**Folding fireplace screen: product brief**

**What and for whom**
- A freestanding three-panel folding fireplace screen in gold, with a sunburst ornament.
- For homes with an open fire. It catches embers in winter and dresses the empty grate in summer.
- It is a spark guard, not a child barrier.

**Fit and use**
- Covers fireplace openings up to 800 mm wide and 680 mm high.
- Stands on a hearth slab 300 mm deep, with nothing fixed to wall or floor.
- The user sets the side panels anywhere from 30 to 60 degrees out of line with the centre, turned toward the fire.
- In that range it bears a tilt of 6 degrees before it tips.
- It opens to within 10 degrees of flat for wiping, held by hand.
- Folded, it fits a carton of 850 x 700 x 30 mm inside.

**Sparks**
- No opening in the screening larger than 10 mm².
- No gap between panels wider than 4 mm over the whole setting range.

**Handling**
- 6 kg at most; one person lifts it aside to tend the fire.
- A side panel moves with 10 N or less at its free edge, and stays as set while the screen is carried.
- A 20 N push on that edge at the end of its travel does no damage.

**Environment**
- Dry indoor heat, with surfaces up to 150 °C.

**Business**
- 3,000 a year.
- A middle-priced product: it must look rich, but cost matters.

**Maker**
- A metal decor workshop.
- Hand-welded frames come out within 2 mm either way.
- Small drills reach 36 mm at most.

**Design reasoning**

**1. What the brief comes down to**

The carton's 30 mm limits the folded stack. The 6 kg limits the frame and ornament. The setting range of 30 to 60 degrees has a hard case at each end: at 30 the base is shallowest, and at 60 the screen covers least width, needs most hearth and has the widest gaps at the hinges.

**2. A wide centre and two narrow wings**

Three equal panels would fold three deep. With 1.5 mm at each hinge, 30 mm leaves 9 mm a panel. The filling chosen below needs 8.5 mm by itself, which would leave 0.5 mm for paint, weld tacks and warp.

I make the centre 620 mm wide and each wing 292. Both wings then fold side by side onto the centre's fire face, with 21 mm between their free edges. The stack is 12 + 1.5 + 12 = 25.5 mm. The handle's grip stands 2 mm proud of the room side and makes it 27.5.

At 60 degrees the wing tips stand about 900 mm apart and the base is 272 mm deep. The frames are 762 mm high, and the handle brings the screen to 828. The bottom rails are the feet.

**3. Frames of thin square tube**

The frames are 12 mm square tube with a 1 mm wall, in mild steel S235. Solid 12 mm bar would weigh 142 mm² x 6.84 m x 7.85 g/cm³ = 7.6 kg, over the limit before any filling. The tube weighs 2.3 kg.

Lifting 50 N at the middle of the centre's top rail gives 50 x 608 / 4 = 7,600 N mm. On a section modulus of 140 mm³ that is about 55 MPa. The rail may be at 150 °C when the fire is tended, so the screen is lifted by a phenolic grip, 16 mm thick and 120 long, 50 mm above the rail. Two 3 mm ears carry it. They are stainless steel, which conducts less than a third as much heat as mild steel. The grip's temperature has to be tested. All corners are mitred, so no open tube end shows. Each rail has a 3 mm vent, because the frame is welded shut and then baked.

**4. A sunburst that also braces the panel**

The rays are 3 mm wire: 32 round a full hub in the centre and 15 round a half hub in each wing. Their roots are evenly spaced round the hub, and their tips are 90 mm apart along the uprights. Mirror symmetry brings 62 rays down to 17 lengths.

Each ray butts on the tube with its tip sawn to sit flat, and laps 4 mm on its hub. The welder slides it out against the tube, so the lap absorbs the 2 mm frame error.

Every second ray carries beads, 518 in all. Solid 15.5 mm steel balls would weigh 15 g each, or 7.9 kg a screen, and would be deeper than the frame. Pressed caps of 0.6 mm sheet, 3 mm high, weigh about 1 g each. Two saddles in the rim let the cap sit 1 mm down over the wire.

**5. Layers inside 12 mm**

From the fire face:

| Layer | Depth, mm |
|---|---|
| Retaining wire | 3 to 6 |
| Mesh | 6 to 6.5 |
| Rays | 6.5 to 9.5 |
| Hubs | 9.5 to 10.5 |
| Bead crowns | up to 11.5 |

None of these stands proud of the frame, so the panels fold flat.

The mesh is expanded steel with diamonds of 3 x 4.5 mm and 0.3 mm strands. The clear diamond is 2.64 x 3.96 mm, or 5.2 mm². The sheet is cut 4 mm over the opening all round. Its edge turns up along the tube and is pinched there by 3 mm wires, which hides the cut strands and takes up errors in frame and sheet.

**6. Hinges that hold their angle**

A wing weighs about 1.3 kg, with its centre of mass 143 mm from the hinge axis. Tilted 20 degrees while carried, it can turn itself with up to 1.3 x 9.81 x 0.143 x sin 20 = 0.6 N m. A loose pin would let it swing.

I use slotted spring pins, 3 x 24 mm, in drilled barrels. At an assumed 40 MPa and a friction of 0.15, each gives 0.15 x 40 x π x 3 x 7.9 x 1.5 = 0.7 N m. That is 1.4 N m a wing, or nearly 5 N at the free edge. A standing wing also drags on the hearth, which adds up to 1.3 x 9.81 x 143 / 295 = 6.2 N times the friction coefficient there.

The wing's two knuckles lie between the centre panel's two, with 0.5 mm to each, so the wing can neither drop out nor lift off.

**7. Where the hinge axis goes**

The axis lies 3.3 mm toward the fire from the centre upright and 4 mm in from its side. The slot between the uprights is then 2.0 mm at 30 degrees, 3.4 at 45 and 4.7 at 60. The wing stops 8 degrees short of flat, when the uprights meet.

Moving the axis 1.5 mm further in would bring the slot to 4.0 mm at 60 degrees, but the wing would stop 23 degrees short of flat. I keep the opening angle and fill the hinge line in front of the slot instead. A 4 mm slot wire runs down the fire face of each centre upright, in line with the hinge axis. It leaves 2.0 mm to the wing at 30 degrees and 2.4 at 60. Folded, 1.3 mm remains, so a slightly bowed upright doesn't rub.

The knuckles sit 1 mm from the frame's top and bottom. The pins go in from the ends, and the wire, 695 mm long, fills what lies between.

**8. Making the pieces**

- **Uprights and rails:** cold-sawn at 45 degrees from one tube stock. One upright serves all six places. The rails are vented in a drill jig.
- **Rays and retaining wires:** straightened wire. Rays are sawn with their tip angle; retaining and slot wires are cut square.
- **Hubs:** 1 mm DC01 sheet, laser-cut and tumbled. Plain outlines need no die.
- **Handle ears:** 3 mm stainless sheet, laser-cut, with the pin hole drilled.
- **Beads:** 1.55 million a year justify a die. DC01 is blanked to net size and domed, saddles included, in one stroke, then tumbled.
- **Knuckles:** sawn from 6 mm rod and drilled before welding. On the frame, each panel would have to stand on end, 762 mm high, under the drill. One drill serves all knuckles of a screen, so a pin grips both its bores alike.
- **Bought:** expanded mesh, spring pins and the phenolic grip, bored at both ends.
- **Finish:** primer and heat-resistant gold paint, baked on each welded panel. A thin coat keeps the mesh open.

**9. Order of assembly**

1. Weld each frame and grind its corners flush.
2. Resistance-weld the beads to their rays, in both saddles.
3. Lay frame and hub in a flat jig, room side down. Lay in the rays, slide them out and weld both ends. Weld each half hub's straight edge to its upright.
4. Press in the mesh from the fire side and spot-weld it to the plain rays, whose room side is free for the electrode.
5. Push in the retaining wires, uprights first, and tack them to the tube through the mesh edge.
6. Clamp the panels level. String each joint's four knuckles on a setting rod with 0.5 mm shims, weld them on and draw the rod.
7. Part the panels. Tack the slot wires to the centre's uprights, and weld the handle's ears to its top rail with a spacer between them. Plug the bores, paint, stencil the hinge warnings in black heat-resistant paint and bake.
8. Bring the knuckles together and drive the pins flush. Pin the grip between its ears with two more, fold and pack.

**10. Check against the brief**

| Target | Verdict |
|---|---|
| Opening 800 x 680 mm | Met: about 900 mm between wing tips at 60 degrees, 762 high |
| Hearth 300 mm deep | Met: 272 mm at 60 degrees |
| Tilt 6 degrees | Met: at 30 degrees the centre of mass, handle and slot wires included, is 44 mm inside the edge and 387 high, or 6.5 degrees |
| Within 10 degrees of flat | Not shown: 8 degrees as drawn, but 0.17 mm of paint or knuckle error at the stop uses up the rest. An axis 3.5 mm in, not 4, would stop the wing at 2 degrees |
| Carton 850 x 700 x 30 mm | Met: 828 x 620 x 27.5 mm, handle included |
| Mesh opening 10 mm² | Met: 5.2 mm² |
| Panel gap 4 mm | Met as drawn: 2.4 mm at 60 degrees, between slot wire and wing. The jig has to keep the uprights from bowing apart by more than the 1.6 mm left |
| 6 kg | Met: about 5.1 kg |
| 10 N to move, stays as set | To be tested; estimate nearly 5 N, plus the drag on the hearth |
| 20 N push at end of travel | To be tested, see below |
| 150 °C | To be tested on painted panels and the handle's grip |
| Middle price | Not costed; beads, hand welding and paint have to be priced before release |

Weak spots:

- The opening stop is only 5 mm from the axis. It can pinch a finger, and a 20 N push becomes 20 x 295 / 5.1 / 2 = 580 N on each hinge, or 1,160 N on one if the uprights touch only beside it. A pin shears at about 3,160 N; the knuckle welds and the tube wall beside them need a load test. A warning on top of each wing, beside the hinge, is to tell the user to keep fingers out of the slot while a wing opens; it isn't in the model yet. The pinch itself stays open: the slot needs a cover on its room side.
- Opened to its stops, the screen bears under 3 degrees of tilt and must be held.
- A pull of 2.7 to 4.4 N at the grip tips it toward the room, depending on the wing angle. It is no barrier for children, and the instructions must say so. The buyer has to be asked whether this is steady enough beside a lit fire.
- Nothing seals the top. Embers can leave there, so whether to add a top screen is a question for the buyer.
- The handle's ears are painted metal and can be hot. The instructions must say to lift the screen by the grip alone, and the ears still need an insulating cover.

design.py (build123d, millimetres) builds the pieces and their assembly, and ends with product, the parts list, where each made piece names the folder of its shop programs. Its other words: bodies: what moves as one, the first standing still; joins: how the copies of a body hold; joints: a tree, each at 0 in the pose drawn; holds_by: the pair that keeps a setting, or hand, or load; lifted: off the floor for this move; flexible: thin and springy; stops: copies that meet at the end of a range; order: each copy with the way it comes from, and how far; show: about six seconds of the product at work; yearly: how many are made in a year; spec: the ratings, loads, sizes and flows of such a product.

FILE: design.py
"""Three-panel sunburst fireplace screen, standing with its fire side toward -y."""
from collections import namedtuple
from math import acos, atan2, copysign, cos, degrees, hypot, radians, sin

from build123d import *


# Frames
HEIGHT = 762
CENTRE_W = 620
WING_W = 292
WING_ANGLE = 45  # from flat, toward the fire
TUBE = 12
TUBE_WALL = 1
TUBE_R = 1.5
VENT_D, VENT_IN = 3, 40  # airs each welded frame, behind a retaining wire
CLEAR_H = HEIGHT - 2 * TUBE
CENTRE_CLEAR = CENTRE_W - 2 * TUBE
WING_CLEAR = WING_W - 2 * TUBE

# Mesh: its edge is turned up round the retaining wires, which pinch it against the frame
RETAINER_D = 3
RETAINER_PLAY = 2  # in length, so that each wire drops into the welded frame
MESH_SHORT, MESH_LONG = 3, 4.5  # a diamond, across and upright
MESH_STRAND = 0.3
MESH_T = 0.5  # over two crossing strands
MESH_TURN = 4  # height of the turned-up edge, which takes up the scatter of frame and sheet
MESH_PINCH = MESH_T / 2  # between wire and tube
MESH_RIM = 0.5  # the bend and the turned-up edge are drawn without their diamonds
MESH_SPLIT = 0.02  # the two runs of strands lie in two layers

# Sunbursts
RAY_D = 3
RAY_KINDS = "ABCDEFGHJ"  # a quarter turn, from the level ray to the upright one; E runs to the corner
RAY_COUNT = 32  # round a whole hub
RAY_LAP = 4  # on the hub
RAY_PITCH = 90  # between the tips, along an upright
HUB_D = 80
HALF_HUB_R = 47
HUB_T = 1
BEAD_D = 15.5
BEAD_H = 3  # domed toward the room
BEAD_T = 0.6
BEAD_RISE = BEAD_H - BEAD_T / 2  # above its blunt edge
BEAD_R = ((BEAD_D / 2) ** 2 + BEAD_RISE ** 2) / (2 * BEAD_RISE)
BEAD_PITCH = 18.5
SADDLE = 1  # the ray lies this deep in two saddles pressed into a bead's rim
# Beads on a ray, and the first one's distance from the hub's centre
CENTRE_BEADS = {"A": (13, 60), "C": (16, 57), "E": (22, 62), "G": (18, 61), "J": (17, 56)}
WING_BEADS = {"A": (11, 62), "C": (14, 64), "E": (21, 67), "G": (18, 62)}

# Layers, from a frame's fire face toward the room; the beads' crowns stay 0.5 inside the frame
RETAINER_Y = 4.5
MESH_Y = RETAINER_Y + (RETAINER_D + MESH_T) / 2
RAY_Y = MESH_Y + (MESH_T + RAY_D) / 2
HUB_Y = RAY_Y + RAY_D / 2
BEAD_Y = HUB_Y - SADDLE

# Hinges: the wing's two knuckles lie between the centre panel's, so it can neither drop nor lift off
HINGE_IN = 16.25  # from top and bottom to the joint between two knuckles: the pins go in at the ends, 1 clear of the hearth
HINGE_PLAY = 0.5  # between the knuckles
FOLD_GAP = 1.5  # between the folded frames at the hinge, so that a wing closes on its free edge
KNUCKLE_D = 6
KNUCKLE_L = 15
KNUCKLE_OFF = 0.3  # its bore lies off centre, away from its own upright, so that it clears the other panel's
# Slotted spring pin ISO 8752 3 x 24, in a drilled hole. Its spring brakes the wing with about 0.7 N m a hinge
PIN_D, PIN_L, PIN_WALL = 3, 24, 0.6
PIN_FREE = 3.3  # its least diameter before it is driven in
PIN_SLOT, PIN_LEAD = 1.3, 0.6
AXIS_IN = 4  # from the centre panel's side: this near the corner, the slot between the uprights is 3.4 as it stands
AXIS_OFF = KNUCKLE_D / 2 + KNUCKLE_OFF  # from the centre upright's fire face, and from the side of the wing's
AXIS_X, AXIS_Y = CENTRE_W / 2 - AXIS_IN, -AXIS_OFF
HINGE_Z = HEIGHT / 2 - HINGE_IN
# A wing opens until its side meets the centre upright's round corner, 8 degrees short of flat
CORNER_X, CORNER_Y = AXIS_IN - TUBE_R, AXIS_OFF + TUBE_R
OPEN = degrees(acos((AXIS_OFF - TUBE_R) / hypot(CORNER_X, CORNER_Y)) - atan2(CORNER_Y, CORNER_X)) - WING_ANGLE
FOLDED = 180 + degrees(atan2(FOLD_GAP, AXIS_OFF + WING_W)) - WING_ANGLE

# Slot wires: each fills the hinge line on a centre upright, between the wing's knuckles
SLOT_WIRE_D = 4  # leaves 2.4 to the wing at 60 degrees, and 1.3 when it is folded
SLOT_WIRE_PLAY = 2  # at each end
SLOT_WIRE_L = 2 * (HINGE_Z - HINGE_PLAY / 2 - KNUCKLE_L - SLOT_WIRE_PLAY)

# Handle: an insulating grip, pinned between two ears on the centre's top rail
GRIP_D, GRIP_L = 16, 120
GRIP_UP = 58  # from the rail to the grip's axis
GRIP_BORE = 22  # depth, for a pin that also passes the ear
GRIP_PLAY = 0.5  # at each end
EAR_T = 3
EAR_IN = GRIP_L / 2 + GRIP_PLAY  # from the middle to an ear's inner face

Ray = namedtuple("Ray", "kind length mitre place beads")


def sunburst(numbers, span, hub_r, beads):
    """Rays about a hub's centre: their roots are spaced evenly round the hub, their tips along the frame."""
    tips = [Vector(span, i * RAY_PITCH) for i in range(4)] + [Vector(span - RAY_D, CLEAR_H / 2)]
    tips += [Vector(span * i / 4, CLEAR_H / 2) for i in (3, 2, 1, 0)]
    step = 360 / RAY_COUNT
    rays = []
    for n in numbers:
        k = min(n % (RAY_COUNT // 2), -n % (RAY_COUNT // 2))  # its mirror image in the first quarter
        sx, sz = copysign(1, cos(radians(n * step))), copysign(1, sin(radians(n * step)))
        root = Vector(hub_r - RAY_LAP, 0).rotate(Axis.Z, k * step)
        way, length = (tips[k] - root).normalized(), round((tips[k] - root).length)
        mitre = round(degrees(atan2(way.Y, way.X))) - (0 if tips[k].X == span else 90)
        place = Plane((sx * tips[k].X, RAY_Y, sz * tips[k].Y), (-sx * way.Y, 0, sz * way.X), (sx * way.X, 0, sz * way.Y))
        count, first = beads.get(RAY_KINDS[k], (0, 0))
        spots = [root + way * (first - root.length + i * BEAD_PITCH) for i in range(count)]
        seats = [Plane((sx * p.X, BEAD_Y, sz * p.Y), place.z_dir, (0, 1, 0)).location for p in spots]
        rays.append(Ray(RAY_KINDS[k], length, mitre, place.location, seats))
    return sorted(rays, key=lambda ray: ray.kind)


CENTRE_RAYS = sunburst(range(RAY_COUNT), CENTRE_CLEAR / 2, HUB_D / 2, CENTRE_BEADS)
WING_RAYS = sunburst(range(1 - RAY_COUNT // 4, RAY_COUNT // 4), WING_CLEAR, HALF_HUB_R, WING_BEADS)
CENTRE_RAY, WING_RAY = ({ray.kind: ray for ray in rays} for rays in (CENTRE_RAYS, WING_RAYS))


def mitred_tube(length, vented=False):
    """A frame member along z, its outer side toward +x."""
    with BuildPart() as tube:
        with BuildSketch():
            RectangleRounded(TUBE, TUBE, TUBE_R)
            offset(amount=-TUBE_WALL, mode=Mode.SUBTRACT)
        extrude(amount=length / 2, both=True)
        for end in (1, -1):  # the welded corner is dressed blunt by hand, and drawn sharp
            split(bisect_by=Plane((0, 0, end * (length - TUBE) / 2), z_dir=(1, 0, -end)))
        if vented:
            with BuildSketch(Plane.YZ), Locations((0, length / 2 - VENT_IN)):
                Circle(VENT_D / 2)
            extrude(amount=-TUBE, mode=Mode.SUBTRACT)
    return tube.part


def make_upright():
    return mitred_tube(HEIGHT)


def make_centre_rail():
    return mitred_tube(CENTRE_W, vented=True)


def make_wing_rail():
    return mitred_tube(WING_W, vented=True)


def retaining_wire(length):
    with BuildPart() as wire:
        with BuildSketch():
            Circle(RETAINER_D / 2)
        extrude(amount=length / 2, both=True)
    return wire.part


def make_upright_retainer():
    return retaining_wire(CLEAR_H - RETAINER_PLAY)


def make_centre_retainer():
    return retaining_wire(CENTRE_CLEAR - 2 * RETAINER_D - RETAINER_PLAY)


def make_wing_retainer():
    return retaining_wire(WING_CLEAR - 2 * RETAINER_D - RETAINER_PLAY)


def ray_wire(ray):
    """The root points to -z; the tip lies at the origin."""
    with BuildPart() as wire:
        with BuildSketch(Plane.XY.offset(-ray.length)):
            Circle(RAY_D / 2)
        extrude(amount=ray.length + RAY_D)
        split(bisect_by=Plane.XY.rotated((0, -ray.mitre, 0)), keep=Keep.BOTTOM)  # sits flat on the frame
    return wire.part


def make_centre_ray(kind):
    return ray_wire(CENTRE_RAY[kind])


def make_wing_ray(kind):
    return ray_wire(WING_RAY[kind])


def make_hub():
    with BuildPart() as hub:
        with BuildSketch():
            Circle(HUB_D / 2)
        extrude(amount=HUB_T)
    return hub.part


def make_half_hub():
    with BuildPart() as hub:
        with BuildSketch():
            Circle(HALF_HUB_R)
            split(bisect_by=Plane.YZ)
        extrude(amount=HUB_T)
    return hub.part


def bead_form(wall):
    """The hollow of a bead with the bed of its ray along x, grown by a wall."""
    with BuildPart() as form:
        with Locations((0, 0, BEAD_H - BEAD_R)):
            Sphere(BEAD_R - BEAD_T + wall, rotation=(0, 0, 90))
        with BuildSketch(Plane.YZ), Locations((0, SADDLE - RAY_D / 2)):
            Circle(RAY_D / 2 + wall)
        extrude(amount=BEAD_D, both=True)
    return form.part


def make_bead():
    """A pressed cap, its rim on z = 0."""
    with BuildPart() as bead:
        with BuildSketch():
            Circle(BEAD_D / 2)
        extrude(amount=BEAD_H + BEAD_T)
        add(bead_form(BEAD_T), mode=Mode.INTERSECT)
        add(bead_form(0), mode=Mode.SUBTRACT)
    return bead.part


def make_knuckle():
    """A plain barrel, its bore on the z axis; it lies on its upright toward +y."""
    with BuildPart() as knuckle:
        with Locations((0, KNUCKLE_OFF)):
            Cylinder(KNUCKLE_D / 2, KNUCKLE_L)
        Hole(PIN_D / 2)
    return knuckle.part


def make_hinge_pin():
    """At its free size, which the knuckles squeeze: from z = 0 down, its slot toward -y."""
    with BuildPart() as pin:
        Cylinder(PIN_FREE / 2, PIN_L, align=(Align.CENTER, Align.CENTER, Align.MAX))
        chamfer(pin.edges().filter_by(GeomType.CIRCLE), PIN_LEAD, PIN_WALL / 2)
        with BuildSketch():
            Circle(PIN_FREE / 2 - PIN_WALL)
            Rectangle(PIN_SLOT, PIN_D, align=(Align.CENTER, Align.MAX))
        extrude(amount=-PIN_L, mode=Mode.SUBTRACT)
    return pin.part


def make_slot_wire():
    with BuildPart() as wire:
        Cylinder(SLOT_WIRE_D / 2, SLOT_WIRE_L)
    return wire.part


def make_handle_ear():
    """It stands on the rail at z = 0, its inner face on x = 0."""
    with BuildPart() as ear:
        with BuildSketch(Plane.YZ):
            Rectangle(TUBE, GRIP_UP, align=(Align.CENTER, Align.MIN))
            with Locations((0, GRIP_UP)):
                Circle(TUBE / 2)
                Circle(PIN_D / 2, mode=Mode.SUBTRACT)
        extrude(amount=EAR_T)
    return ear.part


def make_grip():
    """A round bar along z, bored at both ends for its pins."""
    bore_z = (GRIP_L - GRIP_BORE) / 2
    with BuildPart() as grip:
        Cylinder(GRIP_D / 2, GRIP_L)
        fillet(grip.edges().filter_by(GeomType.CIRCLE), 1)
        with Locations((0, 0, bore_z), (0, 0, -bore_z)):
            Cylinder(PIN_D / 2, GRIP_BORE, mode=Mode.SUBTRACT)
    return grip.part


def expanded_mesh(clear):
    """Expanded steel as it lies in a frame's opening, its edge turned up toward -z."""
    width, height = clear - 2 * MESH_PINCH, CLEAR_H - 2 * MESH_PINCH
    w, h = width / 2 - MESH_RIM, height / 2 - MESH_RIM
    slope = MESH_SHORT / MESH_LONG
    opening = MESH_SHORT - MESH_STRAND * hypot(1, slope)
    count = int((w + h * slope - opening) / MESH_SHORT)

    def strand_edge(x):
        return [(x + y * slope, y) for y in (max(-h, (-w - x) / slope), min(h, (w - x) / slope))]

    slits = [Wire.make_polygon(strand_edge(i * MESH_SHORT - opening / 2) + strand_edge(i * MESH_SHORT + opening / 2)[::-1])
             for i in range(-count, count + 1)]
    strands = Solid.extrude(Face(Wire.make_rect(width, height), slits), (0, 0, (MESH_T - MESH_SPLIT) / 2))
    with BuildPart() as mesh:
        with BuildSketch(Plane.XY.offset(MESH_T / 2)):
            Rectangle(clear, CLEAR_H)
            Rectangle(width, height, mode=Mode.SUBTRACT)
        extrude(amount=-MESH_TURN)
        add([Rot(0, turn, 0) * Pos(0, 0, MESH_SPLIT / 2) * strands for turn in (0, 180)])
    return mesh.part


def make_centre_mesh():
    return expanded_mesh(CENTRE_CLEAR)


def make_wing_mesh():
    return expanded_mesh(WING_CLEAR)


# Each panel's origin is its hub's centre, on the fire face. The left wing is the right one turned over.
CENTRE = Pos(0, 0, HEIGHT / 2)
HINGES = [CENTRE * Rot(0, turn, 0) * Pos(AXIS_X, AXIS_Y) for turn in (0, 180)]
SWING = Rot(0, 0, -WING_ANGLE)
HANDLE = [Pos(0, TUBE / 2, HEIGHT) * Rot(0, 0, turn) for turn in (0, 180)]  # its two halves, from the middle of the top rail
WINGS = [hinge * SWING * Pos(AXIS_OFF + TUBE, AXIS_Y + FOLD_GAP) for hinge in HINGES]
OPENINGS = [(CENTRE, CENTRE_CLEAR)] + [(wing * Pos(WING_CLEAR / 2, 0), WING_CLEAR) for wing in WINGS]
FACING_ROOM = Rot(-90, 0, 0)


def sides(openings, y, out):
    """Places along the two upright edges of each opening, `out` beyond the edge."""
    return [at * Rot(0, turn, 0) * Pos(clear / 2 + out, y) for at, clear in openings for turn in (0, 180)]


def ends(openings, y, out):
    """The same along the two level edges."""
    return [at * Rot(0, turn, 0) * Pos(CLEAR_H / 2 + out, y) for at, _ in openings for turn in (90, -90)]


def centre_rays(kind):
    wire = make_centre_ray(kind)
    return [CENTRE * ray.place * wire for ray in CENTRE_RAYS if ray.kind == kind]


def wing_rays(kind):
    wire = make_wing_ray(kind)
    return [wing * ray.place * wire for wing in WINGS for ray in WING_RAYS if ray.kind == kind]


if __name__ == "__main__":
    upright, centre_rail, wing_rail = make_upright(), make_centre_rail(), make_wing_rail()
    upright_retainer, centre_retainer, wing_retainer = make_upright_retainer(), make_centre_retainer(), make_wing_retainer()
    centre_mesh, wing_mesh, hub, half_hub = make_centre_mesh(), make_wing_mesh(), make_hub(), make_half_hub()
    bead, knuckle, pin = make_bead(), make_knuckle(), make_hinge_pin()
    slot_wire, handle_ear, grip = make_slot_wire(), make_handle_ear(), make_grip()
    stagger = (KNUCKLE_L + HINGE_PLAY) / 2
    pin_z = HINGE_Z + stagger + KNUCKLE_L / 2
    inset = -MESH_PINCH - RETAINER_D / 2
    assembly = Compound(children=[
        *[at * upright for at in sides(OPENINGS, TUBE / 2, TUBE / 2)],  # Upright
        *[at * centre_rail for at in ends(OPENINGS[:1], TUBE / 2, TUBE / 2)],  # Centre rail
        *[at * wing_rail for at in ends(OPENINGS[1:], TUBE / 2, TUBE / 2)],  # Wing rail
        *[at * upright_retainer for at in sides(OPENINGS, RETAINER_Y, inset)],  # Upright retainer
        *[at * centre_retainer for at in ends(OPENINGS[:1], RETAINER_Y, inset)],  # Centre retainer
        *[at * wing_retainer for at in ends(OPENINGS[1:], RETAINER_Y, inset)],  # Wing retainer
        CENTRE * Pos(0, MESH_Y) * FACING_ROOM * centre_mesh,  # Centre mesh-1
        *[at * Pos(0, MESH_Y) * FACING_ROOM * wing_mesh for at, _ in OPENINGS[1:]],  # Wing mesh
        CENTRE * Pos(0, HUB_Y) * FACING_ROOM * hub,  # Hub-1
        *[wing * Pos(0, HUB_Y) * FACING_ROOM * half_hub for wing in WINGS],  # Half hub
        *centre_rays("A"),  # Centre ray A
        *centre_rays("B"),  # Centre ray B
        *centre_rays("C"),  # Centre ray C
        *centre_rays("D"),  # Centre ray D
        *centre_rays("E"),  # Centre ray E
        *centre_rays("F"),  # Centre ray F
        *centre_rays("G"),  # Centre ray G
        *centre_rays("H"),  # Centre ray H
        *centre_rays("J"),  # Centre ray J
        *wing_rays("A"),  # Wing ray A
        *wing_rays("B"),  # Wing ray B
        *wing_rays("C"),  # Wing ray C
        *wing_rays("D"),  # Wing ray D
        *wing_rays("E"),  # Wing ray E
        *wing_rays("F"),  # Wing ray F
        *wing_rays("G"),  # Wing ray G
        *wing_rays("H"),  # Wing ray H
        *[CENTRE * at * bead for ray in CENTRE_RAYS for at in ray.beads],  # Bead
        *[wing * at * bead for wing in WINGS for ray in WING_RAYS for at in ray.beads],  # Bead
        *[hinge * Pos(0, 0, end * (HINGE_Z + stagger)) * knuckle for hinge in HINGES for end in (1, -1)],  # Knuckle
        *[hinge * SWING * Pos(0, 0, end * (HINGE_Z - stagger)) * Rot(0, 0, -90) * knuckle for hinge in HINGES for end in (1, -1)],  # Knuckle
        *[hinge * Rot(0, turn, 0) * Pos(0, 0, pin_z) * pin for hinge in HINGES for turn in (0, 180)],  # Hinge pin
        *[half * Pos(EAR_IN + EAR_T, 0, GRIP_UP) * Rot(0, 90, 0) * pin for half in HANDLE],  # Hinge pin
        *[hinge * Pos(0, AXIS_OFF - SLOT_WIRE_D / 2) * slot_wire for hinge in HINGES],  # Slot wire
        *[half * Pos(EAR_IN, 0) * handle_ear for half in HANDLE],  # Handle ear
        HANDLE[0] * Pos(0, 0, GRIP_UP) * Rot(0, 90, 0) * grip,  # Grip-1
    ])

GOLD = "#e0ba68 paint"  # primer and heat-resistant gold, baked on each welded panel, mesh too; one coat here
MESH = f"bare expanded steel mesh, diamonds {MESH_SHORT} x {MESH_LONG}, strands {MESH_STRAND} x {MESH_T / 2}, sheared to"
MADE = {"mild steel S235": ["Upright", "Centre rail", "Wing rail", "Upright retainer", "Centre retainer", "Wing retainer", "Knuckle", "Slot wire",
                            *[f"Centre ray {kind}" for kind in CENTRE_RAY], *[f"Wing ray {kind}" for kind in WING_RAY]],
        "steel DC01": ["Hub", "Half hub", "Bead"],
        "stainless steel 1.4301": ["Handle ear"]}
counted = {}


def take(piece, count):
    """Names of a piece's next copies."""
    first = counted.get(piece, 0)
    counted[piece] = first + count
    return [f"{piece}-{first + i + 1}" for i in range(count)]


def panel(word, hub_piece, at, rays):
    """A panel's copies, its welds and the steps that build it."""
    room, fire = ({"from": list(way * at.y_axis.direction), "travel": 30} for way in (1, -1))
    uprights, rails = take("Upright", 2), take(f"{word} rail", 2)
    retainers = take("Upright retainer", 2) + take(f"{word} retainer", 2)
    mesh, hub = take(f"{word} mesh", 1) + take(hub_piece, 1)
    rows = {take(f"{word} ray {ray.kind}", 1)[0]: take("Bead", len(ray.beads)) for ray in rays}
    plain = [wire for wire, row in rows.items() if not row]
    tubes = [uprights[ray.place.position.X < 0] if ray.kind < "E" else rails[ray.place.position.Z > 0] for ray in rays]
    welds = [(upright, rail) for upright in uprights for rail in rails]  # MIG, ground flush
    welds += [(bead, wire) for wire, row in rows.items() for bead in row]  # resistance welds, in both saddles
    welds += [*zip(rows, tubes), *[(wire, hub) for wire in rows]]  # TIG tacks
    welds += [(mesh, wire) for wire in plain]  # resistance spots
    # A TIG tack every 80 runs from wire to tube, through the pinched edge of the mesh; the spots are left undrawn
    welds += [(mesh, piece) for piece in retainers + uprights + rails]
    steps = [*[{"group": f"beaded {wire}", "steps": [{"put": [wire]}, {"put": row, **room}]} for wire, row in rows.items() if row],
             {"put": uprights},
             {"put": rails, **fire},
             {"put": [hub], **fire},  # with the welded frame in a flat jig, room side down
             {"put": plain, **fire},  # each ray is slid out against its tube: the lap on the hub takes up the frame's scatter
             *[{"put": [f"@beaded {wire}"], **fire} for wire, row in rows.items() if row],
             {"put": [mesh], **fire},
             {"put": retainers[:2], **fire},
             {"put": retainers[2:], **fire}]
    return [*uprights, *rails, *retainers, mesh, hub, *rows, *sum(rows.values(), [])], welds, steps


members, welds, steps = zip(panel("Centre", "Hub", CENTRE, CENTRE_RAYS), *[panel("Wing", "Half hub", at, WING_RAYS) for at in WINGS])
knuckles, pins = take("Knuckle", 8), take("Hinge pin", 4)
slot_wires, ears, grips, grip_pins = take("Slot wire", 2), take("Handle ear", 2), take("Grip", 1), take("Hinge pin", 2)
product = {
    "name": "Three-panel sunburst fireplace screen",
    "yearly": 3000,
    "pieces": {
        **{name: {"folder": name.lower().replace(" ", "_"), "material": material, "finish": GOLD}
           for material, names in MADE.items() for name in names},
        "Centre mesh": {"bought": f"{MESH} {CENTRE_CLEAR + 2 * MESH_TURN} x {CLEAR_H + 2 * MESH_TURN}", "material": "steel DC01", "finish": GOLD},
        "Wing mesh": {"bought": f"{MESH} {WING_CLEAR + 2 * MESH_TURN} x {CLEAR_H + 2 * MESH_TURN}", "material": "steel DC01", "finish": GOLD},
        "Hinge pin": {"bought": f"slotted spring pin ISO 8752 {PIN_D} x {PIN_L}, heavy duty, 6.32 kN", "material": "spring steel",
                      "finish": "oiled spring steel", "grams": 0.8, "flexible": True},
        "Grip": {"bought": f"phenolic rod for 150 °C, {GRIP_D} x {GRIP_L}, bored {PIN_D} x {GRIP_BORE} deep in both ends",
                 "material": "phenolic plastic", "finish": "#3b2a20 plastic", "grams": 33},
    },
    "bodies": {"centre": members[0] + knuckles[:4] + pins + slot_wires + ears + grips + grip_pins,
               "right wing": members[1] + knuckles[4:6],
               "left wing": members[2] + knuckles[6:]},
    "joins": [[*pair, "weld"] for pair in [
        *welds[0], *welds[1], *welds[2],
        ("Half hub-1", "Upright-4"), ("Half hub-2", "Upright-6"),  # TIG tacks
        *zip(slot_wires, ["Upright-1", "Upright-2"]), *[(ear, "Centre rail-2") for ear in ears],  # TIG
        # A joint's four knuckles are strung on one setting rod, each with its thick side to its own upright.
        # TIG, with the panels clamped level and a shim between each pair of knuckles; beads left undrawn
        *zip(knuckles, [f"Upright-{n}" for n in (1, 1, 2, 2, 4, 4, 6, 6)])]]
    + [[pin, knuckle, "press"] for pin, knuckle in zip(pins, knuckles)]
    + [[pin, piece, "press"] for pin, ear in zip(grip_pins, ears) for piece in (ear, *grips)],

    # A pin is driven flush after painting. It stays in the centre panel's knuckle, which grips twice as much of it as the wing's.
    # The screen is held up to fold or unfold it: with its wings shut or wide open it does not stand.
    "joints": [{"name": name, "type": "hinge", "on": "centre", "moves": f"{name} wing", "at": [side * AXIS_X, AXIS_Y, HEIGHT / 2],
                "axis": [0, 0, -side], "range": [OPEN, FOLDED], "holds_by": [pins[n], knuckles[4 + n]], "lifted": True}
               for name, side, n in (("right", 1, 0), ("left", -1, 2))],
    "stops": [{"joint": "right", "at": OPEN, "between": ["Upright-4", "Upright-1"]},
              {"joint": "left", "at": OPEN, "between": ["Upright-6", "Upright-2"]},
              {"joint": "right", "at": FOLDED, "between": ["Wing rail-1", "Centre rail-1"]},
              {"joint": "left", "at": FOLDED, "between": ["Wing rail-4", "Centre rail-1"]}],
    "order": [
        *steps[0],
        {"put": knuckles[:4], "from": [0, -1, 0], "travel": 20},
        {"put": slot_wires, "from": [0, -1, 0], "travel": 20},
        {"put": ears, "from": [0, 0, 1], "travel": 40},
        {"group": "right wing", "steps": [*steps[1], {"put": knuckles[4:6], "from": [-1, 1, 0], "travel": 20}]},
        {"group": "left wing", "steps": [*steps[2], {"put": knuckles[6:], "from": [1, 1, 0], "travel": 20}]},
        {"put": ["@right wing"], "from": [0, -1, 0], "travel": 60},
        {"put": ["@left wing"], "from": [0, -1, 0], "travel": 60},
        {"put": ["Hinge pin-1", "Hinge pin-4"], "from": [0, 0, 1], "travel": 40},
        {"put": ["Hinge pin-2", "Hinge pin-3"], "from": [0, 0, -1], "travel": 40},
        {"put": grips, "from": [0, 0, 1], "travel": 40},
        {"put": grip_pins[:1], "from": [1, 0, 0], "travel": 40},
        {"put": grip_pins[1:], "from": [-1, 0, 0], "travel": 40},
    ],
    "show": [{"move": {"right": FOLDED}, "seconds": 1.5},
             {"move": {"left": FOLDED}, "seconds": 1.5},
             {"move": {"right": OPEN, "left": OPEN}, "seconds": 2},
             {"move": {"right": 0, "left": 0}, "seconds": 1}],
    "spec": {"size": [None, None, HEIGHT + GRIP_UP + GRIP_D / 2], "grams": 5050},
}
